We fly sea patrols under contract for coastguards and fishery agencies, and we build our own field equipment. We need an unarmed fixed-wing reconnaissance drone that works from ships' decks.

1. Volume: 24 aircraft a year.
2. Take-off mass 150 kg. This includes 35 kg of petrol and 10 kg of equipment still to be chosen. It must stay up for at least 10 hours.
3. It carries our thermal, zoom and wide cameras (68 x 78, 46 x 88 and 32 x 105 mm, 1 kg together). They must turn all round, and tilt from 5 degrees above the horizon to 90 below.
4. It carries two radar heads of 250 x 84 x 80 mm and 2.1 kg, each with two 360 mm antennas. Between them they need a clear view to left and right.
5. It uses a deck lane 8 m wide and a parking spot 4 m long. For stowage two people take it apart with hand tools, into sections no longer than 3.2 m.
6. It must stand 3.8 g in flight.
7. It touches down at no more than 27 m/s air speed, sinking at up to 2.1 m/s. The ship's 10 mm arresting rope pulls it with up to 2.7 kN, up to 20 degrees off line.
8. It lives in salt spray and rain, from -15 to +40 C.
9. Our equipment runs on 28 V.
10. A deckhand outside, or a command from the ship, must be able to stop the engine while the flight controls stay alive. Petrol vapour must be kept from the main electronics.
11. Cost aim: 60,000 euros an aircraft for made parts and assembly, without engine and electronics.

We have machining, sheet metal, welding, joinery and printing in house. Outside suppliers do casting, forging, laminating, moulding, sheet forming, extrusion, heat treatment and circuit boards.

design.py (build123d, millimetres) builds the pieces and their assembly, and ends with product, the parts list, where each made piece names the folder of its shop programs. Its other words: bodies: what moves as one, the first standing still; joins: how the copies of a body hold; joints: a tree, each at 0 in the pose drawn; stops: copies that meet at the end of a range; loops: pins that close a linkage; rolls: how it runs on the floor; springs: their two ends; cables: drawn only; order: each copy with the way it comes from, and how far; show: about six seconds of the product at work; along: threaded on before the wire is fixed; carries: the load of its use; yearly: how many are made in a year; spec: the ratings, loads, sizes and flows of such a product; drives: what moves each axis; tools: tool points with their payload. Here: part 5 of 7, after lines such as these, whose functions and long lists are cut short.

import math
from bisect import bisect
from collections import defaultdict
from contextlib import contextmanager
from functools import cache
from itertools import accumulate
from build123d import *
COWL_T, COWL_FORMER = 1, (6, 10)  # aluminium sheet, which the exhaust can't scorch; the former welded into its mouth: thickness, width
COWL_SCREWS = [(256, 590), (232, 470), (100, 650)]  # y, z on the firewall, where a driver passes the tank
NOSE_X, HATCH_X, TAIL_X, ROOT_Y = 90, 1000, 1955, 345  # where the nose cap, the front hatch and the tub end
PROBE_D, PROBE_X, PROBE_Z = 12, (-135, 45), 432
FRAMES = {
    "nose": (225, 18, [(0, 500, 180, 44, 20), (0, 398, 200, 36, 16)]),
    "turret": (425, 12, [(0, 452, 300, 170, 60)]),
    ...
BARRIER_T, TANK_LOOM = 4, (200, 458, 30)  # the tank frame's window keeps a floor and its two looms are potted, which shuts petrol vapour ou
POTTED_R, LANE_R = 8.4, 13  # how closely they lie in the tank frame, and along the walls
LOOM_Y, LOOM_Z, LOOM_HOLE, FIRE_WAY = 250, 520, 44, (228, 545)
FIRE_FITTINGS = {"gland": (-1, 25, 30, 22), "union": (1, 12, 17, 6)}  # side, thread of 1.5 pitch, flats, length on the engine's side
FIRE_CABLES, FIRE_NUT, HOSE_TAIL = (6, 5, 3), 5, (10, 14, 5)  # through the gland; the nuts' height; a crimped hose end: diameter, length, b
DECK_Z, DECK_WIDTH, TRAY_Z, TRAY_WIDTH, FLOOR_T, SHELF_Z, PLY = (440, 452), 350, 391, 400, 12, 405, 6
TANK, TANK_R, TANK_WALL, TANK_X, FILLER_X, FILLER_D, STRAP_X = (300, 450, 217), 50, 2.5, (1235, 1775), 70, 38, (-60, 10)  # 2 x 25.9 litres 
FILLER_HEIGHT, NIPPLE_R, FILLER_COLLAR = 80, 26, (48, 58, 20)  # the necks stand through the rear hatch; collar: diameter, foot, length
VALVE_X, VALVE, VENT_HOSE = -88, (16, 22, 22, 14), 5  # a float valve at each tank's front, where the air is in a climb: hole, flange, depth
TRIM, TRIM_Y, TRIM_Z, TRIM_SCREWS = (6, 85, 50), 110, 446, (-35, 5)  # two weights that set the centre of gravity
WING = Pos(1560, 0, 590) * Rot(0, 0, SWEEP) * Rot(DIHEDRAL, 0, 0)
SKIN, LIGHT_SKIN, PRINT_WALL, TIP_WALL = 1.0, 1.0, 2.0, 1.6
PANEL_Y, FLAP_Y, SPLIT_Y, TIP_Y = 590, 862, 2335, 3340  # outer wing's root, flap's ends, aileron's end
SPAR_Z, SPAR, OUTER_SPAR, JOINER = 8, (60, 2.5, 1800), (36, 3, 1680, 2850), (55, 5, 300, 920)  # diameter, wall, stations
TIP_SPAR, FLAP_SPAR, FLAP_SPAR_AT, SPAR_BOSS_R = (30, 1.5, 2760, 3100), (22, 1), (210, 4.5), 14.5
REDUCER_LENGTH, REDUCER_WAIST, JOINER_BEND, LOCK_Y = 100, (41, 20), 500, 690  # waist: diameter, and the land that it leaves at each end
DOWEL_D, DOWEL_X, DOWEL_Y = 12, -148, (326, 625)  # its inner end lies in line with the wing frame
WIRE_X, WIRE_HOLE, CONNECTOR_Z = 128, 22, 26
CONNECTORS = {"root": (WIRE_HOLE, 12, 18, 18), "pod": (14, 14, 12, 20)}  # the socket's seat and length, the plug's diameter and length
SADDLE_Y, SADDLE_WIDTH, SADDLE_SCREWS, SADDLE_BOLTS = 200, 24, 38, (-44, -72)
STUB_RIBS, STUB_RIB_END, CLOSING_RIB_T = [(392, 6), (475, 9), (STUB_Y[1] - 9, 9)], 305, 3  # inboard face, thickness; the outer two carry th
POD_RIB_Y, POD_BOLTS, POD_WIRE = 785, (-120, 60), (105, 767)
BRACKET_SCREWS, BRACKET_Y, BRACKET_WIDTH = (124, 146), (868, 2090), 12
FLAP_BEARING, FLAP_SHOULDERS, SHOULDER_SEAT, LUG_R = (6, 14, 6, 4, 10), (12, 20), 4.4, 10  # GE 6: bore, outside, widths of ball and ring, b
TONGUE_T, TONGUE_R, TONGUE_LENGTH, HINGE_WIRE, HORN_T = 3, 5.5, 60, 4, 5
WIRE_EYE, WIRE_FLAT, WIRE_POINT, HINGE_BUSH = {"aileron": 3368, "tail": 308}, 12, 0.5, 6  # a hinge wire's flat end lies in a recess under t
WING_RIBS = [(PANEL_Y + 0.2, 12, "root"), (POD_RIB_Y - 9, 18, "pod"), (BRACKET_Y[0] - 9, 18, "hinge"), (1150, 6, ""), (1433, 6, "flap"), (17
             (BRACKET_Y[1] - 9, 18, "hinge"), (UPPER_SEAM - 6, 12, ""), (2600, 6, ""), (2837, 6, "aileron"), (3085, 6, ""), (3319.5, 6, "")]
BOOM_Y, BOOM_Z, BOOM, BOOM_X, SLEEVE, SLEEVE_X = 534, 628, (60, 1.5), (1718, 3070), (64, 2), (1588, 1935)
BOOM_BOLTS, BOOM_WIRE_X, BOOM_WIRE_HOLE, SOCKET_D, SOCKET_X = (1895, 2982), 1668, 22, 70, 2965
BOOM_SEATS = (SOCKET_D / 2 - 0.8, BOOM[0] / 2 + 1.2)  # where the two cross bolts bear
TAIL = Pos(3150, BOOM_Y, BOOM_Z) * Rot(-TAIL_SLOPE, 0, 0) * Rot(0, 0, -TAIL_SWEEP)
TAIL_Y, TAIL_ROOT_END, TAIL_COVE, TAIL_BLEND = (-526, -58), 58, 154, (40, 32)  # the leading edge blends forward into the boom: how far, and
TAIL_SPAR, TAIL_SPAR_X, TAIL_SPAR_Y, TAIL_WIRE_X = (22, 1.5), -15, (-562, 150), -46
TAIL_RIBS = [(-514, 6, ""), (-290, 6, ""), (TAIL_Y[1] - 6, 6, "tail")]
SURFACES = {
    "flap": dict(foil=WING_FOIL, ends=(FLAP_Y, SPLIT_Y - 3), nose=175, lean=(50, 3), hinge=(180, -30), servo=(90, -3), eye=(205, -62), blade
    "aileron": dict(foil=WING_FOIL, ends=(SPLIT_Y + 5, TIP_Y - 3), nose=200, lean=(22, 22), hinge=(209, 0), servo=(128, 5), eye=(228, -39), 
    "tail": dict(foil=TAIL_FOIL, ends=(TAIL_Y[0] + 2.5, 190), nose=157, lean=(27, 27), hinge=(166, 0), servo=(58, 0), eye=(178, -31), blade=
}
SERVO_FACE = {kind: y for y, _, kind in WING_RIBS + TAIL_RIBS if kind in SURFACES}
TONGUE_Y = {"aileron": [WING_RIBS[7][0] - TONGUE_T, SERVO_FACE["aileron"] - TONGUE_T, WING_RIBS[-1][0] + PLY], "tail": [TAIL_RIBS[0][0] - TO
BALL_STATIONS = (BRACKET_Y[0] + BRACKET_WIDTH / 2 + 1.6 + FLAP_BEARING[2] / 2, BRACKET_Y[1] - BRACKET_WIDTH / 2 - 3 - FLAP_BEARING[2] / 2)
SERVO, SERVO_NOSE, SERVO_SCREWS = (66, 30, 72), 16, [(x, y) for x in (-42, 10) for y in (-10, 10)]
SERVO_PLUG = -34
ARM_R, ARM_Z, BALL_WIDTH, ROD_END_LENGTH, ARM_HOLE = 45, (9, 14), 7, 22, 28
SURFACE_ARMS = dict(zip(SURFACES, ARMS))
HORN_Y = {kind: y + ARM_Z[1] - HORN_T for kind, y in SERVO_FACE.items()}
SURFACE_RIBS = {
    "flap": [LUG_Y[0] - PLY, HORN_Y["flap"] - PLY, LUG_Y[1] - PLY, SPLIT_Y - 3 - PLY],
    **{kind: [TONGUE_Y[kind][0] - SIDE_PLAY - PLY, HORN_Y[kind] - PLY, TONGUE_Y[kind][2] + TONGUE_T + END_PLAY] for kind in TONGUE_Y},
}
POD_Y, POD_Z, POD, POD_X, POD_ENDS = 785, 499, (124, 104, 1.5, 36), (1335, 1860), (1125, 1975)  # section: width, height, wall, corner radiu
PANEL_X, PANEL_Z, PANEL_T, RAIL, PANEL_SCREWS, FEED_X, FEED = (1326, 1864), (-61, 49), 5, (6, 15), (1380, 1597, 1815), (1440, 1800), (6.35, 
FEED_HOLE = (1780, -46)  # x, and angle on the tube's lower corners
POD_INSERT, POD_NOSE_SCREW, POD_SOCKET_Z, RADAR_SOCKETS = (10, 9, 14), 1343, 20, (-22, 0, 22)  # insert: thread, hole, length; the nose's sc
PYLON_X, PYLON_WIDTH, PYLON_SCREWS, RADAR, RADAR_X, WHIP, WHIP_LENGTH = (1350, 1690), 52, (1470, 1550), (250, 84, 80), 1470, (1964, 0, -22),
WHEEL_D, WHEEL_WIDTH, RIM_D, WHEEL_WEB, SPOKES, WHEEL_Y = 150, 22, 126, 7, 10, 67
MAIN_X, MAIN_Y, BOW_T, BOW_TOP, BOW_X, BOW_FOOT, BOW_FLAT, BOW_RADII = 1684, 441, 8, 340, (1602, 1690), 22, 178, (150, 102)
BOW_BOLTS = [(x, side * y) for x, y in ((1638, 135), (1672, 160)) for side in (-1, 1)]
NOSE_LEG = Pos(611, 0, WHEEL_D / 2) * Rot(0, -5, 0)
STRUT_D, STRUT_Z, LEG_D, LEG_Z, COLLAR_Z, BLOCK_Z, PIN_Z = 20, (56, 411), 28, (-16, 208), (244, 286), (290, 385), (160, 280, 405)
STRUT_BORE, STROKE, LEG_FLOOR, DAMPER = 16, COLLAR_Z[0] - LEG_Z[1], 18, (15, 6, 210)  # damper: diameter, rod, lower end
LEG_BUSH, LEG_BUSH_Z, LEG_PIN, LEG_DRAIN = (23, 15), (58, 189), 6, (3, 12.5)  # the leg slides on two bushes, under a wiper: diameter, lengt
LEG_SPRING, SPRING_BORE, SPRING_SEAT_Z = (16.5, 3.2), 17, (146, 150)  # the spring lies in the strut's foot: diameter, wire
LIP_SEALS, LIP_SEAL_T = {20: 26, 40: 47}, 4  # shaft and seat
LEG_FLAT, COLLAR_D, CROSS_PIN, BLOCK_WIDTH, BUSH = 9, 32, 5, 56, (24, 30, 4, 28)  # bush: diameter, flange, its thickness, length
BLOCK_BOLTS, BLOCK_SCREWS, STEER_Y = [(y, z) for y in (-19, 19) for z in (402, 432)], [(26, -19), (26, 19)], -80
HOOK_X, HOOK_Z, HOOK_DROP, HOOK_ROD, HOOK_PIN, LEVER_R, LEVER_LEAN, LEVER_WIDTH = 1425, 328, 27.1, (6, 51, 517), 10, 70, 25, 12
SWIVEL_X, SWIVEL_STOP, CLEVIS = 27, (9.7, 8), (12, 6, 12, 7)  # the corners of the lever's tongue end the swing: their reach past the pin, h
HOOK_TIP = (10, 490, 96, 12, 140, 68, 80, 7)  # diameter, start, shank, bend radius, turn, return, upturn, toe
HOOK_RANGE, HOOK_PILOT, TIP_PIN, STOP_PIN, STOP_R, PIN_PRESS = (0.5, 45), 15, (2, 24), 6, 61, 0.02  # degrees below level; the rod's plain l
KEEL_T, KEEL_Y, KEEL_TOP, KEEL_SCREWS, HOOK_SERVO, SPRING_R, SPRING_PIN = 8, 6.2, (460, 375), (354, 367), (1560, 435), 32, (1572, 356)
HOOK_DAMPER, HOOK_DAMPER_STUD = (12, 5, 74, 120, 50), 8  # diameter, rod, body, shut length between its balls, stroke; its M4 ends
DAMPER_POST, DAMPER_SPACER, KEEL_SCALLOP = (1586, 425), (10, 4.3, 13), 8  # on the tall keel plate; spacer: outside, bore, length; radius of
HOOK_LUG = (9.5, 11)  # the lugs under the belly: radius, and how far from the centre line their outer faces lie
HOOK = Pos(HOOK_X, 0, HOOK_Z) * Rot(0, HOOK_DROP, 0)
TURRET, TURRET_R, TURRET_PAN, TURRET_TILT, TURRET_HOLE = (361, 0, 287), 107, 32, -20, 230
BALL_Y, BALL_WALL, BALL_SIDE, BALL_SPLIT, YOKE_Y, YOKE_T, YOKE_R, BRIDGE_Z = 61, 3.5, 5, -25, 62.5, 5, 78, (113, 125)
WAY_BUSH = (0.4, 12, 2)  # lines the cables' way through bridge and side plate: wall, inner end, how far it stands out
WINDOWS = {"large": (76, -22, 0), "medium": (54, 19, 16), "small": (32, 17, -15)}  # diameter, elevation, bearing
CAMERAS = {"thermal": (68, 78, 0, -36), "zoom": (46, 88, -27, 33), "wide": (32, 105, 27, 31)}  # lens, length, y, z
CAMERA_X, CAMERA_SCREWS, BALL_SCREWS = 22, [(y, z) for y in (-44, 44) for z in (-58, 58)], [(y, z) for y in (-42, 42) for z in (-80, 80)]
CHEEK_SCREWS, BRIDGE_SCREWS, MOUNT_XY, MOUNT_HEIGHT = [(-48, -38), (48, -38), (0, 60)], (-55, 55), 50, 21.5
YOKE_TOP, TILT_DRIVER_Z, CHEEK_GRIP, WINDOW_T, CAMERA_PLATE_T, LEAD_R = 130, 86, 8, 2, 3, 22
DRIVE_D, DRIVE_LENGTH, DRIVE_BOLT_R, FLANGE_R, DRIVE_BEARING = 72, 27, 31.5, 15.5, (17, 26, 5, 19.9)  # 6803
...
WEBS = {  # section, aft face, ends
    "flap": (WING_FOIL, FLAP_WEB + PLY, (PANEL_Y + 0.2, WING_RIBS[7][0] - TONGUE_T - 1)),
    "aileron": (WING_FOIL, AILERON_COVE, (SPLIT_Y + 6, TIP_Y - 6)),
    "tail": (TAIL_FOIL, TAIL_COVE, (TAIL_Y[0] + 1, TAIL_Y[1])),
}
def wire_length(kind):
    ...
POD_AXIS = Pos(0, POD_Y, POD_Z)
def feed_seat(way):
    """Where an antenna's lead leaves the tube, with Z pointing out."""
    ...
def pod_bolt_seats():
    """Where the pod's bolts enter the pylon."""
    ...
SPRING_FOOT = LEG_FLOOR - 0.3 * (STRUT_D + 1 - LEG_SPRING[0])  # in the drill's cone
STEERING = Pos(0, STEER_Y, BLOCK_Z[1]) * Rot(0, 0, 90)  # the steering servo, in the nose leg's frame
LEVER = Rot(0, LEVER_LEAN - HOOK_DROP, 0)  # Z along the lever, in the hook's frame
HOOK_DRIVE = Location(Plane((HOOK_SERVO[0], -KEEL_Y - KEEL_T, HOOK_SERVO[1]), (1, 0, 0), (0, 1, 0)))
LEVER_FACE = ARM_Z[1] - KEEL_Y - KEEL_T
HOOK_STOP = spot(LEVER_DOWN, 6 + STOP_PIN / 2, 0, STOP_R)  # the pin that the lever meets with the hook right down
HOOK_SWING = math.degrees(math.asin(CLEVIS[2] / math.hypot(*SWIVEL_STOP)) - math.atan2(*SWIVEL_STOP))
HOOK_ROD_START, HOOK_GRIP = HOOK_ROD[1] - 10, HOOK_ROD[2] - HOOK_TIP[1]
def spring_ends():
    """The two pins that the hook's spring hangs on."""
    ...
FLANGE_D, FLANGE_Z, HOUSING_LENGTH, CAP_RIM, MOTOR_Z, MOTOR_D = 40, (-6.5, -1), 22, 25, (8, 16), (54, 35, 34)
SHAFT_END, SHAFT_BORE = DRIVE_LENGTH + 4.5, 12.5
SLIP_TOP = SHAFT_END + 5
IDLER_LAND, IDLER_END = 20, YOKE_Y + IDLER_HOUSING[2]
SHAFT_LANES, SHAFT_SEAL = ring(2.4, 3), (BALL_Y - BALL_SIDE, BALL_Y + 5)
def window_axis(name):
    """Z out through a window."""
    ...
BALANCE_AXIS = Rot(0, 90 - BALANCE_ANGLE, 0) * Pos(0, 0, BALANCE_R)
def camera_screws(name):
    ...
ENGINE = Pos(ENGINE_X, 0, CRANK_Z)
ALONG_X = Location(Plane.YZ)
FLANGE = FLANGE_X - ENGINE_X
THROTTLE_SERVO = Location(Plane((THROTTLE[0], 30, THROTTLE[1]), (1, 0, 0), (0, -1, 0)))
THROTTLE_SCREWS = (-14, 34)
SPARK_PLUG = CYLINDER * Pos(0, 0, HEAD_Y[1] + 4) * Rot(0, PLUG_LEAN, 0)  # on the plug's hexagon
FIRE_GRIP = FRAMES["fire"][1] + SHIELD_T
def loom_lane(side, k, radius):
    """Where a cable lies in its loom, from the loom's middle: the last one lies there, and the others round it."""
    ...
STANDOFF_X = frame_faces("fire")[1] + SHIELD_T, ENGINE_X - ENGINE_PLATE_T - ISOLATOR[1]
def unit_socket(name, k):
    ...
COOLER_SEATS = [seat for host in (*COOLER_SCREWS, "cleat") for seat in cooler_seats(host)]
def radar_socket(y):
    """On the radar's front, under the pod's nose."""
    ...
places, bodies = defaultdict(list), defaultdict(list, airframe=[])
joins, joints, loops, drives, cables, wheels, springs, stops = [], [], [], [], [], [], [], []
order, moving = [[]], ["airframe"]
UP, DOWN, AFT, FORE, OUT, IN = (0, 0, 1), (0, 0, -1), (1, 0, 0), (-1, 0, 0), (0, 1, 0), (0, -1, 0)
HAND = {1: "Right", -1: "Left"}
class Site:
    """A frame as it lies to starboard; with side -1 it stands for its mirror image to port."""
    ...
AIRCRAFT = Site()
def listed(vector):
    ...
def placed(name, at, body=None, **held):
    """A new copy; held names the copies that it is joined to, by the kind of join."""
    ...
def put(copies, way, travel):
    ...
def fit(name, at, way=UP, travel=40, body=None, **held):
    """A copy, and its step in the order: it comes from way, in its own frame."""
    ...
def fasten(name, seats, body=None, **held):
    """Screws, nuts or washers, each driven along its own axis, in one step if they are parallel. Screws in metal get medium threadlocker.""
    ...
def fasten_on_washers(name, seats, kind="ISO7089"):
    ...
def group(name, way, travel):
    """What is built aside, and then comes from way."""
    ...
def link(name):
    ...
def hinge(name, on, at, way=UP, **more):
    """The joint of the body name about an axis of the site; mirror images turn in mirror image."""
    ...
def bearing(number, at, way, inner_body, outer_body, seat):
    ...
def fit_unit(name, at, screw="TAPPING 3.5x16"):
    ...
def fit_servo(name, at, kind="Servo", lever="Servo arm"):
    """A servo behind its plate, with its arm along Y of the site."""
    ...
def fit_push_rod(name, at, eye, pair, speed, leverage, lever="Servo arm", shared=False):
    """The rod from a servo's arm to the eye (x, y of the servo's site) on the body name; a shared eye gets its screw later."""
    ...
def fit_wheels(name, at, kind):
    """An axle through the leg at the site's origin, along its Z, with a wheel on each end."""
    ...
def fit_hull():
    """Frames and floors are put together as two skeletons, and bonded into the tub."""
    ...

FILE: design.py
def fit_hook_damper():
    """From a post on the tall keel plate to the lever, where it lies on the push rod's ball and shares its screw."""
    y, (shut, stroke) = LEVER_FACE + 1.5 * BALL_WIDTH, HOOK_DAMPER[3:]
    post, eye = Vector(DAMPER_POST[0], y, DAMPER_POST[1]), spot(HOOK * LEVER, 0, y, LEVER_R)
    length, along = (eye - post).length, Site(Location(Plane(post, eye - post, OUT)))
    ends, halves, hosts = (along, along * Pos(length, 0, 0) * Rot(0, 0, 180)), ("hook damper", "hook damper rod"), ("airframe", "hook")
    fit("Damper spacer", along * Pos(0, 0, -BALL_WIDTH / 2), travel=20)
    with group("hook damper", OUT, 20):
        put([placed(half.capitalize(), site, half) for site, half in zip(ends, halves)], OUT, 20)
        for site, half, host in zip(ends, halves, hosts):
            put([placed("Rod end", site, half), placed("Rod end ball", site, host)], site.way(*FORE), 20)
    for site, host, screw in zip(ends, hosts, ("ISO7380 M4x30", "ISO7380 M4x20")):
        with link(host):
            fasten_on_washers(screw, [site * Pos(0, 0, BALL_WIDTH / 2)])
    hinge(halves[0], "airframe", along)
    joints.append({"name": halves[1], "type": "slide", "on": halves[0], "moves": halves[1], "at": listed(eye), "axis": listed(along.way(*AFT)), "range": listed((shut - length, shut + stroke - length))})
    loops.append({"between": [halves[1], "hook"], "at": listed(eye), "axis": list(OUT)})


def fit_hook():
    at = Site(HOOK_DRIVE)
    with group("hook fork", UP, 400):
        keels = [fit("Tall keel plate", Site(Pos(0, -KEEL_Y - KEEL_T / 2, 0)))]
        pair = fit_servo("hook", at, "Clutch servo")  # stows the hook; declutched, it leaves it to its spring and to the rope
        stop = fit(f"ISO2338 {STOP_PIN}x12", AIRCRAFT.facing((HOOK_STOP.X, -KEEL_Y - KEEL_T, HOOK_STOP.Z), OUT), press=keels[0])
        pins = [fit("ISO2338 10x22", AIRCRAFT.facing((HOOK_X, -HOOK_LUG[1], HOOK_Z), OUT), press=keels[0]), fit("ISO2338 4x28", AIRCRAFT.facing((SPRING_PIN[0], -14, SPRING_PIN[1]), OUT), press=keels[0])]
        lever = fit("Hook lever", Site(HOOK), OUT, body="hook")
        fit("ISO2338 4x12", Site(HOOK * LEVER).facing((0, -LEVER_WIDTH / 2, SPRING_R), OUT), body="hook", press=lever)
        a, b = spring_ends()
        spring = fit("Hook spring", Site(Location(Plane(a, Vector(OUT).cross(b - a), b - a))), OUT, 20)
        springs.append({"copy": spring, "from": ["hook", listed(a)], "to": ["airframe", listed(b)]})
        eye = spot(HOOK_DRIVE.inverse() * HOOK * LEVER, 0, 0, LEVER_R)
        fit_push_rod("hook", at, (eye.X, eye.Y), pair, 45, 0.93, shared=True)
        fit_hook_damper()
        fit("Low keel plate", Site(Pos(0, KEEL_Y + KEEL_T / 2, 0)), OUT, press=pins)
    for x, way in ((frame_faces("wing")[0], FORE), (frame_faces("spar")[1], AFT)):
        for side in (1, -1):  # through the shelves' windows
            screws = [placed("ISO7380 M4x20", AIRCRAFT.facing((x, side * (KEEL_Y + KEEL_T / 2), z), way)) for z in KEEL_SCREWS]
            order[-1].append({"put": screws, "path": [listed(Vector(way) * 100), [0, 60 * side, 0], [0, 0, 400]]})
    fit("Blister", AIRCRAFT, FORE, 60, glue="Tub-1")
    hook, swivel = Site(HOOK), Site(HOOK * Pos(SWIVEL_X, 0, 0))
    with link("hook swing"):
        with group("hook rod", hook.way(*AFT), 40):
            shank = fit("Hook rod", hook * Location(Plane((HOOK_ROD_START, 0, 0), OUT, AFT)))
            fit("ISO4035 M6", hook.facing((HOOK_ROD[1], 0, 0), AFT), DOWN, 20)
            clevis = fit("Clevis", swivel, FORE, 20)
            tip = fit("Hook tip", hook * Pos(HOOK_TIP[1], 0, 0) * Rot(90, 0, 0), AFT)
            fit("Spring pin 10", hook.facing((HOOK_TIP[1] + TIP_PIN[1], -HOOK_TIP[0] / 2, 0), OUT), travel=15, press=[tip, shank])
        fit("Shoulder screw 12", swivel.facing((0, 0, -CLEVIS[0] / 2), DOWN), travel=30)
        order[-1].append({"put": [placed("ISO7040 M5", swivel * Pos(0, 0, CLEVIS[0] / 2))], "path": [listed(swivel.way(*UP) * 10), listed(swivel.way(*AFT) * 40)]})
    hinge("hook", "airframe", hook, OUT, range=[angle - HOOK_DROP for angle in HOOK_RANGE])
    hinge("hook swing", "hook", swivel, range=[-HOOK_SWING, HOOK_SWING], holds_by="load")
    stops.append({"joint": "hook", "at": HOOK_RANGE[1] - HOOK_DROP, "between": [lever, stop]})
    stops.extend({"joint": "hook swing", "at": way * HOOK_SWING, "between": [clevis, lever]} for way in (-1, 1))


def fit_main_gear():
    fit("Bow", AIRCRAFT, DOWN)
    fasten("ISO7380 M8x25", [AIRCRAFT.facing((x, y, BOW_TOP - BOW_T), DOWN) for x, y in BOW_BOLTS])
    for side in (1, -1):
        fit_wheels(HAND[side].lower(), Site(side=side).facing((MAIN_X, MAIN_Y, WHEEL_D / 2), OUT), "main")


def fit_nose_gear():
    leg, at = Site(NOSE_LEG), Site(NOSE_LEG * STEERING)

    def pin(length, z, through):
        fit(f"Spring pin {length}", leg.facing((0, -length / 2, z), OUT), press=through)

    with group("nose gear", leg.way(*UP), 460):
        block = fit("Nose block", leg)
        fit("Strut bush", leg * Pos(0, 0, BLOCK_Z[0] - BUSH[2]), DOWN, press=block)
        fit("Steering plate", leg * Pos(0, 0, BLOCK_Z[1]))
        fit("Strut bush", leg * Pos(0, 0, BLOCK_Z[1] + PLY + BUSH[2]) * Rot(180, 0, 0), DOWN, press=block)
        fasten("ISO7380 M5x16", [leg * Pos(x, y, BLOCK_Z[1] + PLY) for x, y in BLOCK_SCREWS])
        pair = fit_servo("steering", at, "Steering servo")  # its clutch slips when one wheel strikes the deck or the rope ahead of the other
        with link("steering"):
            with group("strut", leg.way(*DOWN), 130):
                strut = fit("Strut", leg)
                collar = fit("Collar", leg, DOWN, 240)
                put([placed("Damper", leg), placed("Damper rod", leg, "nose stroke")], leg.way(*DOWN), 240)
                fit("Spring seat", leg * Pos(0, 0, SPRING_SEAT_Z[0]), DOWN, 100, glue=strut)
                pin(COLLAR_D, PIN_Z[1], [strut, collar])
            pin(BUSH[1], PIN_Z[2], [strut, fit("Steering arm", leg)])
        fit_push_rod("steering", at, (-STEER_Y, ARM_R), pair, 60, 1)
    fasten_on_washers("ISO4762 M6x30", [AIRCRAFT.facing((frame_faces("gear")[1], y, z), AFT) for y, z in BLOCK_BOLTS], "Wide washer")
    hinge("steering", "airframe", leg, range=[-30, 30])
    joints.append({"name": "nose stroke", "type": "slide", "on": "steering", "moves": "nose stroke", "at": listed(leg.point(0, 0, LEG_Z[1])), "axis": listed(leg.way(*UP)), "range": [0, STROKE]})
    with link("nose stroke"):
        with group("nose leg", leg.way(*DOWN), 160):
            slider = fit("Nose leg", leg)
            for z in LEG_BUSH_Z:
                fit("Leg bush", leg * Pos(0, 0, z), travel=LEG_Z[1] - z + 5, press=slider)
            fit(f"Lip seal {STRUT_D}", leg * Pos(0, 0, LEG_Z[1] - LIP_SEAL_T), travel=10, press=slider)
            spring = fit("Leg spring", leg * Pos(0, 0, SPRING_FOOT), travel=200)
        keeper = fit(f"ISO2338 {LEG_PIN}x{LEG_D}", leg.facing((0, -LEG_D / 2, PIN_Z[0]), OUT), press=[slider, "Damper rod-1"])
        fit_wheels("nose", leg.facing((0, 0, 0), OUT), "nose")
    springs.append({"copy": spring, "from": ["nose stroke", listed(leg.point(0, 0, SPRING_FOOT))], "to": ["steering", listed(leg.point(0, 0, SPRING_SEAT_Z[0]))]})
    stops.extend([{"joint": "nose stroke", "at": 0, "between": [keeper, strut]}, {"joint": "nose stroke", "at": STROKE, "between": [slider, collar]}])


def fit_direct_drive(name, at, turn):
    """A turret drive on its plate; turn is the angle at which its shaft stands."""
    fixed, spin = moving[-1], at * Rot(0, 0, turn)
    with group(f"{name} drive", at.way(*UP), 30):
        housing = fit("Drive housing", at)
        bearing(6803, at, DOWN, name, fixed, housing)
        stator = fit("Stator", at, glue=housing)
        shaft = fit("Drive shaft", spin, DOWN, body=name)
        rotor = fit("Rotor", spin, body=name, glue=shaft)
        fit("Encoder ring", spin * Pos(0, 0, MOTOR_Z[1]), body=name, glue=rotor)
        with group(f"{name} cap", at.way(*UP), 20):
            cap = fit("Drive cap", at)
            fit("Encoder head", at, DOWN, glue=cap)
            fit("Lead grommet", at * Pos(0, LEAD_R, CAP_RIM), press=cap)
            bearing(6803, at * Pos(0, 0, HOUSING_LENGTH), UP, name, fixed, cap)
        fit("Shaft nut", spin * Pos(0, 0, DRIVE_LENGTH), body=name)
        if name == "pan":
            bracket = fit("Slip ring bracket", at)
        fasten("ISO7380 M3x10", [at * Pos(x, y, CAP_RIM + 2 * (name == "pan")) for x, y in ring(DRIVE_BOLT_R, 2)])
    fasten("ISO7380 M4x30", [at * Pos(x, y, CAP_RIM) for x, y in ring(DRIVE_BOLT_R, 4, 45)])
    if name == "pan":
        put([placed("Slip ring", at, glue=bracket), placed("Slip ring rotor", spin, name, glue=shaft)], at.way(*UP), 50)
    drives.append({"joint": name, "by": [stator, rotor], "rated": 0.3, "peak": 1, "speed": 120})


YOKE = Site(Pos(TURRET) * Rot(0, 0, TURRET_PAN))
BALL = YOKE * Rot(0, TURRET_TILT, 0)
PAN_DRIVE = Site(Pos(TURRET) * Pos(0, 0, BRIDGE_Z[1] - FLANGE_Z[0]))
FLANKS = {side: YOKE * Location(Plane((0, 0, 0), (-side, 0, 0), (0, side, 0))) for side in (1, -1)}  # Z along the tilt axis, Y up
TILT_DRIVE = FLANKS[1] * Pos(0, 0, YOKE_Y + YOKE_T)
TILT_DRIVER = TILT_DRIVE * Pos(0, TILT_DRIVER_Z, 0)


def camera_site(name):
    return BALL * Location(Plane((CAMERA_X, *CAMERAS[name][2:]), OUT, FORE))


def fit_sealed_plate(name, at, drive):
    """A plate with the lip seal for a drive's flange, its lip toward the weather."""
    fit(f"Lip seal {FLANGE_D}", drive * Pos(0, 0, LIP_SEAL_T - YOKE_T) * Rot(180, 0, 0), travel=10, press=fit(name, at))


def fit_turret():
    with group("turret", DOWN, 150):
        fit_sealed_plate("Pan plate", PAN_DRIVE * Pos(0, 0, -YOKE_T), PAN_DRIVE)
        fit_direct_drive("pan", PAN_DRIVE, TURRET_PAN)
        for x, y in ring(MOUNT_XY * math.sqrt(2), 4, 45):
            fit("Turret mount", PAN_DRIVE * Pos(x, y, 0))
        with link("pan"):
            fit("Bridge", YOKE, DOWN)
            fasten("ISO7380 M4x16", [YOKE.facing((x, y, BRIDGE_Z[0]), DOWN) for x, y in ring(FLANGE_R, 4, 45)])
            with group("ball", YOKE.way(*OUT), 40):
                fit_sealed_plate("Drive side plate", FLANKS[1] * Pos(0, 0, YOKE_Y), TILT_DRIVE)
                fit_direct_drive("tilt", TILT_DRIVE, TURRET_TILT)
                fit_unit("Axis driver", TILT_DRIVER, "ISO7380 M3x8")
                with link("tilt"):
                    shell = fit("Rear ball shell", BALL, IN)
                    fasten("ISO7380 M4x10", [BALL.facing((x, BALL_Y - BALL_SIDE, z), IN) for x, z in ring(FLANGE_R, 4, 45)])
                    fit("Balance weight", BALL * BALANCE_AXIS, DOWN, 26, glue=shell)
                    fit("Idler pin", FLANKS[-1], DOWN, 22, glue=shell)
                    order[-1].append({"put": [placed("Shaft seal", BALL, glue=f"Drive shaft-{len(places['Drive shaft'])}")], "in_place": "poured"})
            with group("far side", YOKE.way(*IN), 20):
                far = FLANKS[-1] * Pos(0, 0, YOKE_Y)
                housing = fit("Idler housing", far, glue=fit("Idler side plate", far))
                fit(f"Lip seal {IDLER_LAND}", far * Pos(0, 0, LIP_SEAL_T) * Rot(180, 0, 0), travel=10, press=housing)
                bearing(6803, FLANKS[-1] * Pos(0, 0, IDLER_END - DRIVE_BEARING[2]), UP, "tilt", "pan", housing)
            joins.append([f"Bearing 6803 inner ring-{len(places['Bearing 6803 inner ring'])}", "Idler pin-1", "press"])
            fit("Cable bush", FLANKS[1] * Pos(0, sum(BRIDGE_Z) / 2, WAY_BUSH[1]), travel=YOKE_Y, glue="Bridge-1")
            for flank in FLANKS.values():
                fasten("ISO7380 M4x12", [flank * Pos(x, sum(BRIDGE_Z) / 2, YOKE_Y + YOKE_T) for x in BRIDGE_SCREWS])
                fit("Cheek gasket", flank * Pos(0, 0, YOKE_Y + YOKE_T), travel=50)
                fit("Cheek", flank, travel=50)
                fasten("ISO7380 M3x12", [flank * Pos(x, y, YOKE_Y + YOKE_T + CHEEK_GRIP) for x, y in CHEEK_SCREWS])
        with link("tilt"):
            with group("cameras", BALL.way(*FORE), 80):
                fit("Camera plate", BALL)
                for name in CAMERAS:
                    fit(f"{name.capitalize()} camera", camera_site(name))
                    fasten("ISO7380 M3x8", [BALL.facing((CAMERA_X + CAMERA_PLATE_T, y, z), AFT) for y, z in camera_screws(name)])
            fasten("TAPPING 2.9x13", [BALL.facing((CAMERA_X, y, z), FORE) for y, z in CAMERA_SCREWS])
            fit("Ball gasket", BALL, FORE, 60)
            shell = fit("Front ball shell", BALL, FORE, 60)
            fasten("TAPPING 2.9x13", [BALL.facing((BALL_SPLIT - 4, y, z), FORE) for y, z in BALL_SCREWS])
            for name in WINDOWS:
                fit(f"{name.capitalize()} window", BALL * window_axis(name), glue=shell)
    fasten("ISO7380 M5x20", [Site(Pos(TURRET[0] + x, y, DECK_Z[1])) for x, y in ring(MOUNT_XY * math.sqrt(2), 4, 45)])
    hinge("pan", "airframe", YOKE)
    hinge("tilt", "pan", YOKE, IN, range=[TURRET_TILT - 10, TURRET_TILT + 100])


def fire_site(kind):
    """Where a fitting seats on the heat shield, with Z aft."""
    return Site(Pos(TAIL_X + SHIELD_T, FIRE_FITTINGS[kind][0] * FIRE_WAY[0], FIRE_WAY[1]) * ALONG_X)


def fit_engine():
    engine, wall = Site(ENGINE), frame_faces("fire")
    across, throttle = engine * ALONG_X, engine * THROTTLE_SERVO
    hub = across * Pos(0, 0, FLANGE) * Rot(0, 0, 90 + PROP_TURN)
    fit("Heat shield", AIRCRAFT, AFT, glue="Fire frame-1")
    for kind in FIRE_FITTINGS:
        fit(f"Firewall {kind}", fire_site(kind), travel=45)
        fit(f"{kind.capitalize()} nut", fire_site(kind) * Pos(0, 0, -FIRE_GRIP - FIRE_NUT), DOWN, 30)
    with group("engine", AFT, 60):
        fit("Engine plate", across * Pos(0, 0, -ENGINE_PLATE_T))
        for y, z in ENGINE_MOUNTS:
            fit("Engine mount", across * Pos(y, z, 0))
            fit("Engine mount", across * Pos(y, z, -ENGINE_PLATE_T) * Rot(180, 0, 0))
            fit("Standoff", across * Pos(y, z, STANDOFF_X[0] - ENGINE_X), DOWN)
        fasten_on_washers("ISO4762 M8x45", [across * Pos(y, z, ISOLATOR[1]) for y, z in ENGINE_MOUNTS], "Wide washer")
        unit = [placed("Engine", engine), placed("Crankshaft", hub, "propeller"), placed("Throttle valve", throttle, "throttle")]
        put(unit, AFT, 40)
        fasten("ISO4762 M6x16", [engine.facing((-ENGINE_PLATE_T, y, z), FORE) for y, z in ring(ENGINE_BOLT_R, 4, 45)])
        for side in (1, -1):
            fit("Plug cap", Site(ENGINE * SPARK_PLUG, side), travel=20, press=unit[0])
        pair = [placed("Throttle servo", throttle), placed("Throttle servo output", throttle, "throttle")]
        put(pair, throttle.way(*DOWN), 30)
        fasten("ISO4762 M3x10", [throttle.facing((x, 0, -3), DOWN) for x in THROTTLE_SCREWS])
    fasten_on_washers("ISO7380 M8x30", [AIRCRAFT.facing((wall[0], y, CRANK_Z + z), FORE) for y, z in ENGINE_MOUNTS], "Wide washer")
    for side in (1, -1):
        site = Site(side=side)
        with group(f"{HAND[side].lower()} cowl", (0.2, side, 0), 200):
            shell = fit(f"{HAND[side]} cowl", AIRCRAFT)
            fit("Cowl former", Site(Pos(wall[1] + SHIELD_T + COWL_FORMER[0] / 2, 0, 0) * Rot(0, 0, 90 - 90 * side)), (-side, 0, 0), 20, weld=shell)
        for y, z in COWL_SCREWS:
            fit("ISO7380 M4x20", site.facing((wall[0], y, z), FORE), travel=70)
        under = site * Pos(*EXHAUST[:2], PORT_Z - GASKET_T - EXHAUST_FLANGE[1])
        fit("Exhaust gasket", under * Pos(0, 0, EXHAUST_FLANGE[1]), DOWN, 70)
        with group(f"{HAND[side].lower()} exhaust", DOWN, 70):
            fit("Exhaust stub", site * Pos(EXHAUST[:3]), DOWN, 10, weld=fit("Exhaust flange", under))
        screws = [placed("Drilled screw", under * Rot(0, 0, turn) * Pos(EXHAUST_BOLT_R, 0, 0) * Rot(180, 0, 0)) for turn in (0, 120, 240)]
        put(screws, DOWN, 60)
        order[-1].append({"put": [placed("Lock wire", under * Pos(0, 0, -LOCK_WIRE[1]), linked=screws)], "in_place": "threaded"})
    with link("propeller"):
        fit("Propeller", hub)
        fit("Pressure plate", hub * Pos(0, 0, PROP_HUB[1]))
        fasten("ISO4762 M6x45", [hub * Pos(x, y, PROP_HUB[1] + PRESSURE_PLATE_T) for x, y in ring(PROP_BOLT_R, 6)])
    hinge("propeller", "airframe", hub, DOWN)
    hinge("throttle", "airframe", throttle, range=[0, 80])
    drives.append({"joint": "propeller", "by": unit[:2], "rated": 18, "peak": 20, "speed": 6500 * 6})
    drives.append({"joint": "throttle", "by": pair, "rated": 0.8, "peak": 1.2, "speed": 200})


def fit_avionics():
    for name, (*_, host, sites) in UNITS.items():
        for site in sites * (host != "cold plate"):
            fit_unit(name, Site(site))
    board = Site(BOARD_AT)
    put([placed("Board spacer", board * Pos(x, y, 0)) for x, y in BOARD_HOLES], UP, 20)
    fit("Power board", board, travel=250)
    fasten("TAPPING 2.9x16", [board * Pos(x, y, BOARD[2]) for x, y in BOARD_HOLES])
    for seat in map(switch_seat, SWITCHES):
        fit("Switch", Site(seat), DOWN, 20)
        fasten("ISO4035 M6x0.75", [Site(seat)])
    face = frame_faces("nose")[0]
    fasten("Wood insert", [AIRCRAFT.facing((face, y, TRIM_Z), FORE) for y in trim_screws()])
    for side in (1, -1):
        fit("Trim weight", Site(Pos(face - TRIM[0] / 2, side * TRIM_Y, TRIM_Z) * Rot(90 - 90 * side, 0, 0)), (0, 0, side), 150)
    fasten("ISO7380 M4x16", [AIRCRAFT.facing((face - TRIM[0], y, TRIM_Z), FORE) for y in trim_screws()])
    order[-1].append({"put": [placed(f"{hand} loom seal", AIRCRAFT, glue=f"Loom grommet-{k}") for k, hand in enumerate(HAND.values(), 1)], "in_place": "poured"})


def fit_cooler():
    cooler = Site(COOLER)
    fit("Plate cleat", AIRCRAFT, FORE, glue="Tank frame-1")
    fasten("Wood insert", [Site(seat) * Pos(0, 0, -COLD_PLATE[1]) for seat in COOLER_SEATS])
    with group("cooler", UP, 120):
        plate = fit("Cold plate", cooler)
        sink = fit("Heat sink", cooler, glue=plate)
        fit("Sink seal", cooler, glue=[sink, plate])
        for name in units_on("cold plate"):
            fit_unit(name, Site(UNITS[name][-1][0]), "ISO7380 M3x8")
    fasten("ISO7380 M4x12", [Site(seat) for seat in COOLER_SEATS])


def fit_tanks():
    for x, shelf in zip(TANK_X, ("Front shelf-1", "Rear shelf-1")):
        site = Site(Pos(x, 0, SHELF_Z + TANK[2] / 2))
        tank = fit("Tank", site, travel=320)
        filler = fit("Filler", site * Pos(FILLER_X, 0, TANK[2] / 2), travel=200, press=tank)  # its seal is drawn up tight under the wall once it is in
        fit("Filler collar", site * Pos(FILLER_X, 0, TANK[2] / 2 + FILLER_COLLAR[1]), press=filler)
        fit("Vent valve", site * Pos(VALVE_X, 0, TANK[2] / 2), weld=tank)  # with a hot plate
        # Each strap is bonded under the shelf, and closed over the tank by hook and loop
        order[-1].append({"put": [placed("Strap", site * Pos(shift, 0, -FLOOR_T / 2), tie=tank, glue=shelf) for shift in STRAP_X], "in_place": "tied"})


def wing_joint(side):
    """Where the halves of a wing's connector meet, with Z outboard."""
    return Site(WING, side).facing((WIRE_X, PANEL_Y + 0.2, CONNECTOR_Z), OUT)


def tail_joint(side):
    return Site(BOOM_AXIS, side) * Pos(0, 0, BOOM_X[0])


def pod_joint(side):
    wire = spot(WING, *POD_WIRE, -40)
    return Site(side=side).facing((wire.X, wire.Y, POD_Z + POD[1] / 2 + POD_SOCKET_Z), DOWN)


def fit_connector(kind, at, way, host):
    put([placed(f"{kind} socket", at, glue=host), placed(f"{kind} plug", at)], at.way(*way), 36)


def fit_centre_wing():
    saddles = [Site(Pos(KNEE.X, side * SADDLE_Y, KNEE.Z)) for side in (1, -1)]
    for site in saddles:
        fit("Saddle", site, travel=200)
        fasten_on_washers("ISO7380 M8x30", [site.facing((frame_faces("spar")[1] - KNEE.X, 0, z), AFT) for z in SADDLE_BOLTS], "Wide washer")
    spar = fit("Centre spar", AIRCRAFT, travel=150)
    for site in saddles:
        fit("Saddle cap", site, clamp=spar)
        fasten("ISO4762 M8x40", [site * Pos(x, 0, 22) for x in (-SADDLE_SCREWS, SADDLE_SCREWS)])
    for side, hand in HAND.items():
        wing = Site(WING, side)
        with group(f"{hand.lower()} stub", wing.way(*OUT), 620):
            lower = fit(f"{hand} stub lower skin", wing)
            tape = fit(f"{hand} stub tape", wing, travel=80, glue=lower)
            ribs = [fit(f"Stub rib {k + 1}", wing * Pos(0, y + thickness / 2, 0), travel=100, glue=[lower, spar]) for k, (y, thickness) in enumerate(STUB_RIBS)]
            closing = fit("Closing rib", Site(Pos(0, CLOSING_RIB_Y, 0), side), travel=100, glue=spar)
            doubler = fit("Root doubler", Site(Pos(0, DOUBLER_Y, 0), side), travel=100, glue=[closing, spar])
            socket = fit(f"{hand} boom socket", Site(SOCKET_BUILD.inverse(), side), spot(SOCKET_BUILD, *Site(WING).way(*UP)), 110, glue=ribs[1:])
            fit("Boom sleeve", Site(BOOM_AXIS, side) * Pos(0, 0, SLEEVE_X[0]), travel=360, glue=socket)
            fit("Dowel", wing.facing((DOWEL_X, DOWEL_Y[0], SPAR_Z), OUT), travel=310, glue=[*ribs, doubler])
            fit(f"{hand} stub upper skin", wing, travel=100, glue=[*ribs, socket, tape, lower])
            for seat in vent_seats() if side > 0 else ():
                fit("Lead grommet", wing * seat, travel=10, glue=lower)  # set in sealant, since the skin is too thin to grip it


def servo_site(kind, at):
    x, z = SURFACES[kind]["servo"]
    return at * Location(Plane((x, SERVO_FACE[kind], z), AFT, OUT))


def fit_surface(name, kind, at, pair):
    """Builds a control surface, hangs it and links it to its servo."""
    sizes, title = SURFACES[kind], {"tail": "ruddervator"}.get(kind, kind)
    (x, z), hand = sizes["hinge"], HAND[at.side]
    with link(name):
        with group(name, at.way(*AFT), 80):
            lower = fit(f"{hand} {title} lower skin", at)
            ribs = [fit(f"{title.capitalize()} rib {k + 1}", at * Pos(0, y + PLY / 2, 0), glue=lower) for k, y in enumerate(SURFACE_RIBS[kind])]
            fittings = [fit(f"{title.capitalize()} horn", at * Pos(0, HORN_Y[kind] + HORN_T / 2, 0), UP, 90, glue=ribs[1])]
            if kind == "flap":
                for y, rib in zip(BALL_STATIONS, ribs[::2]):
                    fittings.append(fit("Flap lug", at * Pos(0, y, 0), DOWN, 50, glue=rib))
                    seat = at.facing((x, y, z), OUT)
                    put([placed("Flap bearing", seat, press=fittings[-1]), placed("Flap bearing ball", seat, "airframe")], at.way(*OUT), 10)
            for y, rib in () if kind == "flap" else zip(SURFACE_RIBS[kind], ribs):
                fit("Hinge bush", at.facing((x, y, z), OUT), DOWN, 8, press=rib)
            cores = [fit(f"{hand} {title} core {k + 1}", at, glue=lower) for k in range(len(ribs) - 1)]
            if kind == "flap":
                fit("Flap spar", at.facing((FLAP_SPAR_AT[0], SURFACE_RIBS[kind][0], FLAP_SPAR_AT[1]), OUT), DOWN, SPLIT_Y - FLAP_Y + 10, glue=ribs + fittings + cores)
            fit(f"{hand} {title} upper skin", at, glue=[*ribs, *cores, lower])
    if kind == "flap":
        fit("ISO7089 M6", at * Location(Plane((x, BRACKET_Y[0] + BRACKET_WIDTH / 2, z), DOWN, OUT)), AFT, 20)
        for y, way, length in zip(BRACKET_Y, (1, -1), FLAP_SHOULDERS):
            fit(f"Shoulder screw {length}", at.facing((x, y + way * (BRACKET_WIDTH / 2 - SHOULDER_SEAT + length), z), (0, way, 0)), travel=length + 12)
    else:
        length, eye = wire_length(kind), WIRE_EYE[kind]
        fit(f"{title.capitalize()} hinge wire", at * Location(Plane((x, eye + WIRE_FLAT / 2 - length, z), UP, OUT)), travel=length + 60)
        fasten("TAPPING 2.9x6.5", [at.facing((x, eye, 0.1 * HINGE_WIRE), DOWN)])
    hinge(name, "airframe", at * Pos(x, HORN_Y[kind], z), OUT, range=sizes["range"])
    fit_push_rod(name, servo_site(kind, at), (sizes["eye"][0] - sizes["servo"][0], sizes["servo"][1] - sizes["eye"][1]), pair, sizes["speed"], sizes["leverage"], SURFACE_ARMS[kind])


def fit_web(kind, at, ribs):
    return fit(f"{kind.capitalize()} web", at * Pos(WEBS[kind][1] - PLY / 2, 0, 0) * Rot(0, 0, 90), IN, glue=ribs)


def fit_tongue(kind, at, number, host):
    fit("Hinge tongue", at * Pos(SURFACES[kind]["hinge"][0], TONGUE_Y[kind][number] + TONGUE_T / 2, 0) * Rot(90 - 90 * at.side, 0, 0), AFT, 70, glue=host)


def fit_upper_skin(name, at, frame, ribs, bays):
    """An upper skin with the cleats (kind, end) of its servo covers."""
    with group(name.lower(), at.way(*UP), 80):
        skin = fit(name, at, glue=ribs)
        for kind, end in bays:
            fit(f"{kind.capitalize()} cleat {end + 1}", frame * Pos(0, cover_seats(kind, end)[0].position.Y, 0), DOWN, 70, glue=skin)
    return skin

def fit_servo_cover(kind, at):
    fit(f"{HAND[at.side]} {kind} servo cover", at, travel=10)
    fasten("TAPPING 2.9x9.5", [at * seat for end in (0, 1) for seat in cover_seats(kind, end)])


def fit_wing(side):
    wing, hand = Site(WING, side), HAND[side]
    tubes = wing * Location(Plane((0, 0, SPAR_Z), DOWN, OUT))

    ribs, cores, pairs = [], [], {}

    def thread_on(spar, end):
        """Ribs and cores go on to a spar in turn, as far as its end; a servo follows its rib, and a conduit its cores."""
        for y, thickness, carries in [row for row in WING_RIBS[len(ribs):] if row[0] < end]:
            if ribs:
                cores.append(fit(f"{hand} wing core {len(ribs)}", wing, OUT, end + 10 - WING_RIBS[len(ribs) - 1][0], glue=spar))
            if carries in SURFACES:
                name, (first, last) = list(CONDUITS.items())[len(pairs)]
                fit(f"{name.capitalize()} conduit", wing.facing(wire_way(first), Vector(wire_way(last)) - Vector(wire_way(first))), travel=last - first + 10, glue=cores[-2])
            ribs.append(fit(f"Wing rib {len(ribs) + 1}", wing * Pos(0, y + thickness / 2, 0), OUT, end + 10 - y, glue=spar))
            if carries in SURFACES:
                pairs[carries] = fit_servo(f"{hand.lower()} {carries}", servo_site(carries, wing), "Flap servo" if carries == "flap" else "Servo", SURFACE_ARMS[carries])

    with group(f"{hand.lower()} wing", wing.way(*OUT), JOINER[3] - PANEL_Y + 20):
        spar = fit("Inner spar", tubes * Pos(0, 0, PANEL_Y))
        thread_on(spar, SPAR[2])
        reducer = fit("Spar reducer", tubes * Pos(0, 0, SPAR[2] - REDUCER_LENGTH), travel=110, glue=spar)
        outer = fit("Outer spar", tubes * Pos(0, 0, OUTER_SPAR[2]), travel=130, glue=reducer)
        thread_on(outer, OUTER_SPAR[3])
        tip = fit("Tip spar", tubes * Pos(0, 0, TIP_SPAR[2]), travel=100, glue=outer)
        thread_on(tip, TIP_SPAR[3])
        cores.append(fit(f"{hand} wing core {len(ribs)}", wing, OUT, 20, glue=ribs[-1]))
        fit_connector("Root", wing_joint(side), UP, ribs[0])
        webs = [fit_web("flap", wing, ribs[:7]), fit_web("aileron", wing, ribs[7:])]
        ribs.append(fit(f"Wing rib {len(WING_RIBS)}", wing * Pos(0, WING_RIBS[-1][0] + PLY / 2, 0), FORE, glue=webs[1]))
        for k, number in enumerate((7, 9, 11)):
            fit_tongue("aileron", wing, k, ribs[number])
        fasten("Wood insert", [wing * seat * Pos(0, 0, -SKIN - 0.3) for y in BRACKET_Y for seat in bracket_screws(y)])
        skins = [fit(f"{hand} wing lower skin", wing, DOWN, 80, glue=ribs + cores + webs)]
        tape = fit(f"{hand} wing tape", wing, glue=skins[0])
        for name, under, kind in (("wing", ribs[:8] + cores[:7] + webs[:1], "flap"), ("outer wing", ribs[7:] + cores[7:] + webs[1:], "aileron")):
            skins.append(fit_upper_skin(f"{hand} {name} upper skin", wing, wing, [*under, tape], [(kind, 0), (kind, 1)]))
        fit(f"{hand} wing tip", wing, OUT, glue=skins[::2])
        for k, y in enumerate(BRACKET_Y):
            fit(f"{'Flap' if side > 0 else 'Left flap'} bracket {k + 1}", wing * Pos(0, y, 0), DOWN)
            fasten("ISO7380 M4x16", [wing * seat * Pos(0, 0, 4) for seat in bracket_screws(y)])
        for kind, pair in pairs.items():
            fit_surface(f"{hand.lower()} {kind}", kind, wing, pair)
            fit_servo_cover(kind, wing)
        fit(f"{hand} trailing fillet", wing, AFT, glue=webs[0])
    fasten("ISO4762 M6x10", [wing * Pos(0, LOCK_Y, SPAR_Z + SPAR[0] / 2)])


def fit_pod(side):
    pod, hand, site = Site(POD_AXIS, side), HAND[side], Site(side=side)
    with group(f"{hand.lower()} pod", DOWN, 60):
        shell = fit("Pod tube", pod)
        fit("Radar", pod, FORE, 290)
        wire = spot(WING, *POD_WIRE, -40)
        fit("Wall grommet", site * Pos(wire.X, wire.Y, POD_Z + POD[1] / 2), press=shell)
        pylon = fit(f"{hand} pylon", AIRCRAFT)
        fasten("ISO4762 M5x16", [pod * Pos(x, 0, POD[1] / 2 + 8) for x in PYLON_SCREWS])
        fasten("Pylon insert", [site * seat for seat in pod_bolt_seats()])
        fit_connector("Pod", pod_joint(side), DOWN, pylon)
        fit("Pod nose", pod, FORE)
        fasten("TAPPING 2.9x9.5", [pod.facing((POD_NOSE_SCREW, way * POD[0] / 2, 0), (0, way, 0)) for way in (1, -1)])
        tail = fit(f"{hand} pod tail", pod, AFT, glue=shell)
        if side > 0:
            fit("Whip aerial", pod.facing(WHIP, DOWN), glue=tail)
        for way in (1, -1):
            flank, out = POD[0] / 2 + RAIL[0], (0, way, 0)
            fit("Lead grommet", pod * feed_seat(way), travel=10, press=shell)
            fit("Pod rail", pod * Pos(0, way * (flank - RAIL[0] / 2), 0), out, glue=shell)
            with group(f"{hand.lower()} panel {way + 2}", pod.way(*out), 20):
                panel = fit("Pod panel", pod * Pos(0, way * (flank + PANEL_T / 2), 0))
                fit("Radar antenna", pod * Pos(sum(FEED_X) / 2, way * (flank - FEED[0] / 2), PANEL_Z[0] + FEED[1] / 2), (0, -way, 0), glue=panel)
            fasten("ISO7380 M4x10", [pod.facing((x, way * (flank + PANEL_T), 0), out) for x in PANEL_SCREWS])
    fasten("ISO4762 M6x70", [Site(WING, side) * Pos(x, POD_RIB_Y, POD_BOLT_Z) for x in POD_BOLTS])


def fit_boom_bolt(side, number):
    """A shear bolt, its lock nut run up only snug."""
    site, half = Site(boom_bolt(number), side), BOOM_SEATS[number]
    fasten(("ISO4762 M6x80", "ISO4762 M6x70")[number], [site.facing((0, half, 0), OUT)])
    fasten("ISO7040 M6", [site.facing((0, -half, 0), IN)])


def fit_tail():
    with group("tail", AFT, SLEEVE_X[1] - BOOM_X[0] + 20):
        apex = fit("Tail apex", AIRCRAFT)
        for side, hand in HAND.items():
            tail, name = Site(TAIL, side), f"{hand.lower()} ruddervator"
            with group(f"{hand.lower()} tail", tail.way(*OUT), 50):
                spar = fit("Tail spar", tail.facing((TAIL_SPAR_X, TAIL_SPAR_Y[0], 0), OUT), glue=apex)
                ribs = [fit("Tail servo rib" if servo else "Tail rib", tail * Pos(0, y + t / 2, 0), OUT, TAIL_SPAR_Y[1] + 10 - y, glue=spar) for y, t, servo in TAIL_RIBS]
                web = fit_web("tail", tail, ribs)
                pair = fit_servo(name, servo_site("tail", tail), lever=SURFACE_ARMS["tail"])
                middle = tail * Pos(0, sum(TAIL_Y) / 2, 0)
                skin = fit("Tail skin", middle * Rot(180, 0, 0), travel=60, glue=[*ribs, web])
                tape = fit(f"{hand} tail tape", tail, glue=skin)
                fit_upper_skin(f"{hand} tail upper skin", middle, tail, [*ribs, web, tape], [("tail", 0)])
                root = fit(f"{hand} tail root", AIRCRAFT, tail.way(*OUT), 220, glue=spar)
                tip = fit(f"{hand} tail tip", tail, OUT, 120, glue=[spar, root])
                for k, host in enumerate((ribs[0], ribs[2], tip)):
                    fit_tongue("tail", tail, k, host)
                fit_surface(name, "tail", tail, pair)
                fit_servo_cover("tail", tail)
            boom = fit("Boom" if side > 0 else "Left boom", Site(BOOM_AXIS, side) * Pos(0, 0, BOOM_X[0]), DOWN, 120)
            fit_boom_bolt(side, 1)
            with group(f"{hand.lower()} bung", FORE, 20):
                fit_connector("Root", tail_joint(side), UP, fit("Boom bung", tail_joint(side), glue=boom))
    for side in HAND:
        fit_boom_bolt(side, 0)


def fit_covers():
    cap = fit("Nose cap", AIRCRAFT, travel=160, glue="Tub-1")
    holder = fit("Probe sleeve", AIRCRAFT.facing((PROBE_X[1], 0, PROBE_Z), FORE), travel=60, glue=cap)
    fit("Probe", Site(Location(Plane((PROBE_X[0], 0, PROBE_Z), DOWN, AFT))), DOWN, 60, glue=holder)
    for name, host in zip(CROSS_SEALS, (cap, "Tank frame-1", "Fire frame-1")):
        fit(f"{name.capitalize()} seal", AIRCRAFT, travel=200, glue=host)
    order[-1].append({"put": [placed(f"{hand} front seal", AIRCRAFT, glue="Tub-1") for hand in HAND.values()], "in_place": "threaded"})  # through the frames' notches
    for side, hand in HAND.items():
        order[-1].append({"put": [placed(f"{hand} rear seal", AIRCRAFT, glue="Tub-1")], "in_place": "threaded"})  # behind frames, rib and spar
    for number, name in enumerate(("Front hatch", "Rear hatch")):
        fit(name, AIRCRAFT, travel=200)
        fasten("ISO7380 M4x12", [Site(seat) * Pos(0, 0, 0.04) for frame in FRAMES for which, seat in hatch_seats(frame) if which == number])


fit_hull()
fit_hook()
fit_main_gear()
fit_nose_gear()
fit_turret()
fit_engine()
fit_avionics()
fit_cooler()
fit_centre_wing()
fit_tanks()
for each_side in HAND:
    fit_wing(each_side)
    fit_pod(each_side)
fit_tail()
fit_covers()


# ---------------------------------------------------------------- Harness and hoses


def cable(d, *corners, finish="black rubber"):
    """A cable through corners, each rounded; a body's name among them holds for the corners that follow it."""
    body, points = "airframe", []
    for corner in corners:
        if isinstance(corner, str):
            body = corner
        else:
            points.append((body, Vector(corner)))
    through = [[points[0][0], listed(points[0][1]), listed((points[1][1] - points[0][1]).normalized())]]
    for (_, a), (body, b), (_, c) in zip(points, points[1:], points[2:]):
        into, out = (b - a).normalized(), (c - b).normalized()
        reach = min(max(4 * d * math.tan(math.radians(into.get_angle(out)) / 2), d), 0.48 * (b - a).length, 0.48 * (c - b).length)
        through += [[body, listed(b - into * reach), listed(into)], [body, listed(b + out * reach), listed(out)]]
    through.append([points[-1][0], listed(points[-1][1]), listed((points[-1][1] - points[-2][1]).normalized())])
    cables.append({"d": d, "finish": finish, "through": through})


def plug(site, rise=36):
    """From the bottom of a socket straight out of it."""
    return [site.point(0, 0, 2), site.point(0, 0, SOCKET_HEIGHT + rise)]


def unit_plug(name, k, copy=0, rise=36):
    return plug(Site(UNITS[name][-1][copy]) * unit_socket(name, k), rise)


def port(name, z):
    """From a socket of the power board up to the height z."""
    p = spot(BOARD_AT, *PORTS[name], BOARD[2] + 8)
    return [p, Vector(p.X, p.Y, z)]


def servo_plug(site, rise=36):
    return plug(site * Pos(SERVO_PLUG, 0, -SERVO[2]) * Rot(180, 0, 0), rise)


def lane(side, k, x, middle=(LOOM_Y, LOOM_Z), radius=LANE_R):
    """The place of a cable in the loom along a wall."""
    y, z = loom_lane(side, k, radius)
    return Vector(x, side * (middle[0] + y), middle[1] + z)


def aft_through(side, k, x):
    """Through the tank frame's potting, between longeron and tank, and along the wall as far as x."""
    close = [(950, TANK_LOOM[:2]), (1030, TANK_LOOM[:2]), (1100, (236, 462)), (1240, (248, 490))]
    return [*(lane(side, k, at, middle, POTTED_R) for at, middle in close), lane(side, k, 1370), lane(side, k, x)]


def aft_from_board(name, side, k, x):
    return [*port(name, 440 + 5 * k), *aft_through(side, k, x)]


def wire_wing(side):
    hand, wing, tail, site = HAND[side].lower(), Site(WING, side), Site(TAIL, side), Site(side=side)
    shifts, (_, seat, _, grip) = ring(4.6, 4, 45), CONNECTORS["root"]

    def way(k, y):
        return wing.point(*(Vector(wire_way(y)) + Vector(shifts[k][0], 0, shifts[k][1])))

    def to_boom(k, name):
        (a, b), u = shifts[k], WIRE_X - 20
        start = [*unit_plug("Radio", 1, rise=40), (850, 150, 490), *aft_through(side, 8, 1635)] if name == "radio" else aft_from_board(name, side, k, 1635)
        slack = [wing.point(u + a, 405, 12 + b), site.point(1715 + a, 420, 606 + b), site.point(1715 + a, 450, 606 + b), site.point(BOOM_WIRE_X + a, BOOM_Y - 82, BOOM_Z - 7 + b)]  # lets the plug out
        return [*start, site.point(1652 + a, 275, 598 + b), wing.point(u + a, 315, 12 + b), *slack, site.point(BOOM_WIRE_X + a, BOOM_Y - 40, BOOM_Z - 3 + b)]

    def to_panel(d, k, name, end):
        """Lays a cable as far as the root's plug, and gives the way of the one that goes on from the socket."""
        a, b = shifts[k]
        back, front, clear = (wing.point(WIRE_X + a, PANEL_Y + 0.2 + y, CONNECTOR_Z + b) for y in (-grip, seat + 2, 50))
        cable(d, *to_boom(k, name), site.point(BOOM_WIRE_X + a, BOOM_Y + 20, BOOM_Z + b - 2), back)
        return [front, clear, *(way(k, y + t / 2) for y, t, _ in WING_RIBS[1:] if y < end)]

    for k, kind in enumerate(("flap", "aileron")):
        cable(5, *to_panel(5, k, f"{hand} {kind}", SERVO_FACE[kind]), way(k, SERVO_FACE[kind] - 156), *servo_plug(servo_site(kind, wing), 40)[::-1])
    pod, joint, (_, below, _, above) = Site(POD_AXIS, side), pod_joint(side), CONNECTORS["pod"]
    drop = [wing.point(WIRE_X + 12, POD_WIRE[1] - 50, 0), wing.point(POD_WIRE[0], POD_WIRE[1] - 70, 16), joint.point(0, 0, -above - 22), joint.point(0, 0, -above)]  # slack for the plug
    cable(4, *to_panel(4, 2, f"{hand} pod", POD_RIB_Y - 20), *drop)
    nose, wire = RADAR_X - RADAR[0] / 2 - 40, joint.point(0, 0, 0)
    over = [Vector(x, wire.Y, POD_Z + RADAR[2] / 2 + 5) for x in (wire.X, nose + 20)]
    cable(4, joint.point(0, 0, below), *over, pod.point(nose, -7, 22), *plug(pod * radar_socket(0), 26)[::-1])
    for way_out, y in ((1, RADAR_SOCKETS[2]), (-1, RADAR_SOCKETS[0])):
        feed, flank = pod * feed_seat(way_out), way_out * (RADAR[1] / 2 + 5)
        cable(2.5, *plug(pod * radar_socket(y), 16), pod.point(nose + 16, flank, -16), pod.point(FEED_HOLE[0] - 150, flank, -16), feed.point(0, 0, -30), feed.point(0, 0, 17))
    if side > 0:
        whip, beside = spot(POD_AXIS, *WHIP), Vector(3.4, 0, 0)
        cable(3, *to_panel(3, 3, "radio", POD_RIB_Y - 20), *(p + beside for p in drop))
        cable(3, joint.point(0, 0, below) + beside, Vector(wire.X, wire.Y, POD_Z + 10) + beside, whip + Vector(-50, 0, 24), whip + Vector(0, 0, 24), whip)
    low, coil = BOOM_Z - 13, [(1600, -15, -14), (1600, 15, 14), (1650, 12, 14), (1680, 0, 0)]  # the slack that lets the plug out of the sleeve
    cable(5, *to_boom(3, f"{hand} tail"), site.point(BOOM_WIRE_X, BOOM_Y - 15, BOOM_Z), *(site.point(x, BOOM_Y + y, BOOM_Z + z) for x, y, z in coil), tail_joint(side).point(0, 0, -grip))
    cable(5, *(tail_joint(side).point(0, 0, seat + z) for z in (2, 30)), site.point(BOOM_BOLTS[0] - 40, BOOM_Y, low), site.point(BOOM_X[1] - 30, BOOM_Y, low),
          tail.point(TAIL_WIRE_X, 0, -2), tail.point(TAIL_WIRE_X, -130, 0), tail.point(TAIL_SPAR_X - 14, -190, 14.5), tail.point(TAIL_SPAR_X + 14, -215, 14.5), *servo_plug(servo_site("tail", tail), 60)[::-1])


def wire_fuselage():
    cable(7, *unit_plug("Battery", 1, rise=30), (850, -75, 520), *port("battery", 480)[::-1])
    cable(7, *port("generator", 470), *unit_plug("Rectifier", 1)[::-1])
    cable(5, *aft_from_board("hook", -1, 4, 1440), (1526, -215, 490), *servo_plug(Site(HOOK_DRIVE), 70)[::-1])
    cable(5, *port("engine", 490), *unit_plug("Engine controller", 2, rise=50)[::-1])
    cable(5, *aft_from_board("pump", 1, 4, 1440), *unit_plug("Fuel pump", 0, rise=70)[::-1])
    cable(4, *port("radio", 490), *unit_plug("Radio", 2, rise=30)[::-1])
    cable(5, *unit_plug("Radio", 0, rise=26), *unit_plug("Video computer", 0, rise=24)[::-1], finish="#2a4f8f plastic")  # Ethernet
    for name, start in (("stop", port("stop", 490)), ("master", [*unit_plug("Battery", 0, rise=12), (700, 10, 505), (850, 130, 475)])):
        switch = Site(switch_seat(name))
        cable(3, *start, switch.point(0, 0, -50), switch.point(0, 0, -18))
    cable(9, *port("autopilot", 490), *unit_plug("Autopilot", 4)[::-1])

    def forward(name, k, *rest):
        y, z = -150 + 9 * k, 508
        cable(4, *port(name, 540 + 6 * k), (800, y, 535), (645, y, z), (600, y, z), *rest)

    forward("steering", 0, (560, -150, 480), (560, -150, 364), *servo_plug(Site(NOSE_LEG * STEERING), 12)[::-1])
    forward("pan", 1, *unit_plug("Axis driver", 1)[::-1])
    top = PAN_DRIVE.point(3, 0, SLIP_TOP + 2)
    forward("tilt", 3, (425, -60, 484), top + Vector(0, 0, 28), top)
    forward("probe", 4, (425, -20, 505), (260, -20, 500), (150, -10, 500), (110, 0, PROBE_Z + 2.4), (PROBE_X[1], 0, PROBE_Z + 2.4))
    cable(4, *port("video", 500), *unit_plug("Video computer", 2, rise=24)[::-1])
    ends = [[(425, 30, 490), (260, 20, 500), (150, 10, 500), *unit_plug("Air data unit", 2)[::-1]], [(425, 95, 495), *unit_plug("Altimeter", 0, rise=22)[::-1]],
            unit_plug("Satellite antenna", 0, 0)[::-1], unit_plug("Satellite antenna", 0, 1, 24)[::-1]]
    for k, end in enumerate(ends):
        cable(3, *unit_plug("Autopilot", k, rise=30 + 6 * k), (645, 100 + 8 * k, 490), (560, 100 + 8 * k, 495), *end)
    for k, y in enumerate((-2, 2)):  # the pitot and the static hose
        cable(3.5, (PROBE_X[1], y, PROBE_Z - 1.6), (110, y, PROBE_Z - 1.6), *unit_plug("Air data unit", k)[::-1], finish="clear")


def wire_turret():
    top = PAN_DRIVE.point(0, 0, SLIP_TOP + 2)
    leads = [(2.5, 1, MOTOR_Z[1] + 1), (1.5, -1.4, HOUSING_LENGTH - 1.5)]  # motor and encoder: diameter, place in the grommet, end
    for d, x, z in leads:
        cable(d, *unit_plug("Axis driver", 0), (425, -40, 492 + 2 * x), PAN_DRIVE.point(x, LEAD_R, CAP_RIM + 54 + 2 * x), PAN_DRIVE.point(x, LEAD_R, z))
    cable(3, *unit_plug("Video computer", 1, rise=36), (660, -10, 535), (600, -10, 535), (425, -30, 520), top + Vector(-3, 0, 45), top + Vector(-3, 0, 0))
    driver, middle = [TILT_DRIVER * unit_socket("Axis driver", k) for k in range(2)], sum(BRIDGE_Z) / 2
    cable(2.5, "pan", PAN_DRIVE.point(0, 0, 2), YOKE.point(0, 0, middle), YOKE.point(0, YOKE_Y + 34, middle), *plug(driver[1], 11)[::-1])
    for d, x, z in leads:
        cable(d, "pan", *plug(driver[0], 10), TILT_DRIVE.point(x - 16, 40, CAP_RIM + 4), TILT_DRIVE.point(x, LEAD_R, CAP_RIM + 8), TILT_DRIVE.point(x, LEAD_R, z))
    for k, name in enumerate(CAMERAS):
        x, z = SHAFT_LANES[k]
        a, b = ring(2.5, 4, 45)[k]
        cable(2, "pan", PAN_DRIVE.point(a, b, 2), YOKE.point(a, b, middle + b), YOKE.point(a, YOKE_Y + 30, middle + b), TILT_DRIVE.point(24 + k * 2, 100, CAP_RIM + 2), TILT_DRIVE.point(12 + k * 2, 36, CAP_RIM + 5), TILT_DRIVE.point(-x, z, SHAFT_END + 4),
              "tilt", BALL.point(x, SHAFT_SEAL[1] + 4, z), BALL.point(x, BALL_Y - 12, z),
              BALL.point(CAMERA_X + 18, 44, 3 * k - 3), *plug(camera_site(name) * Rot(180, 0, 0), 22)[::-1])
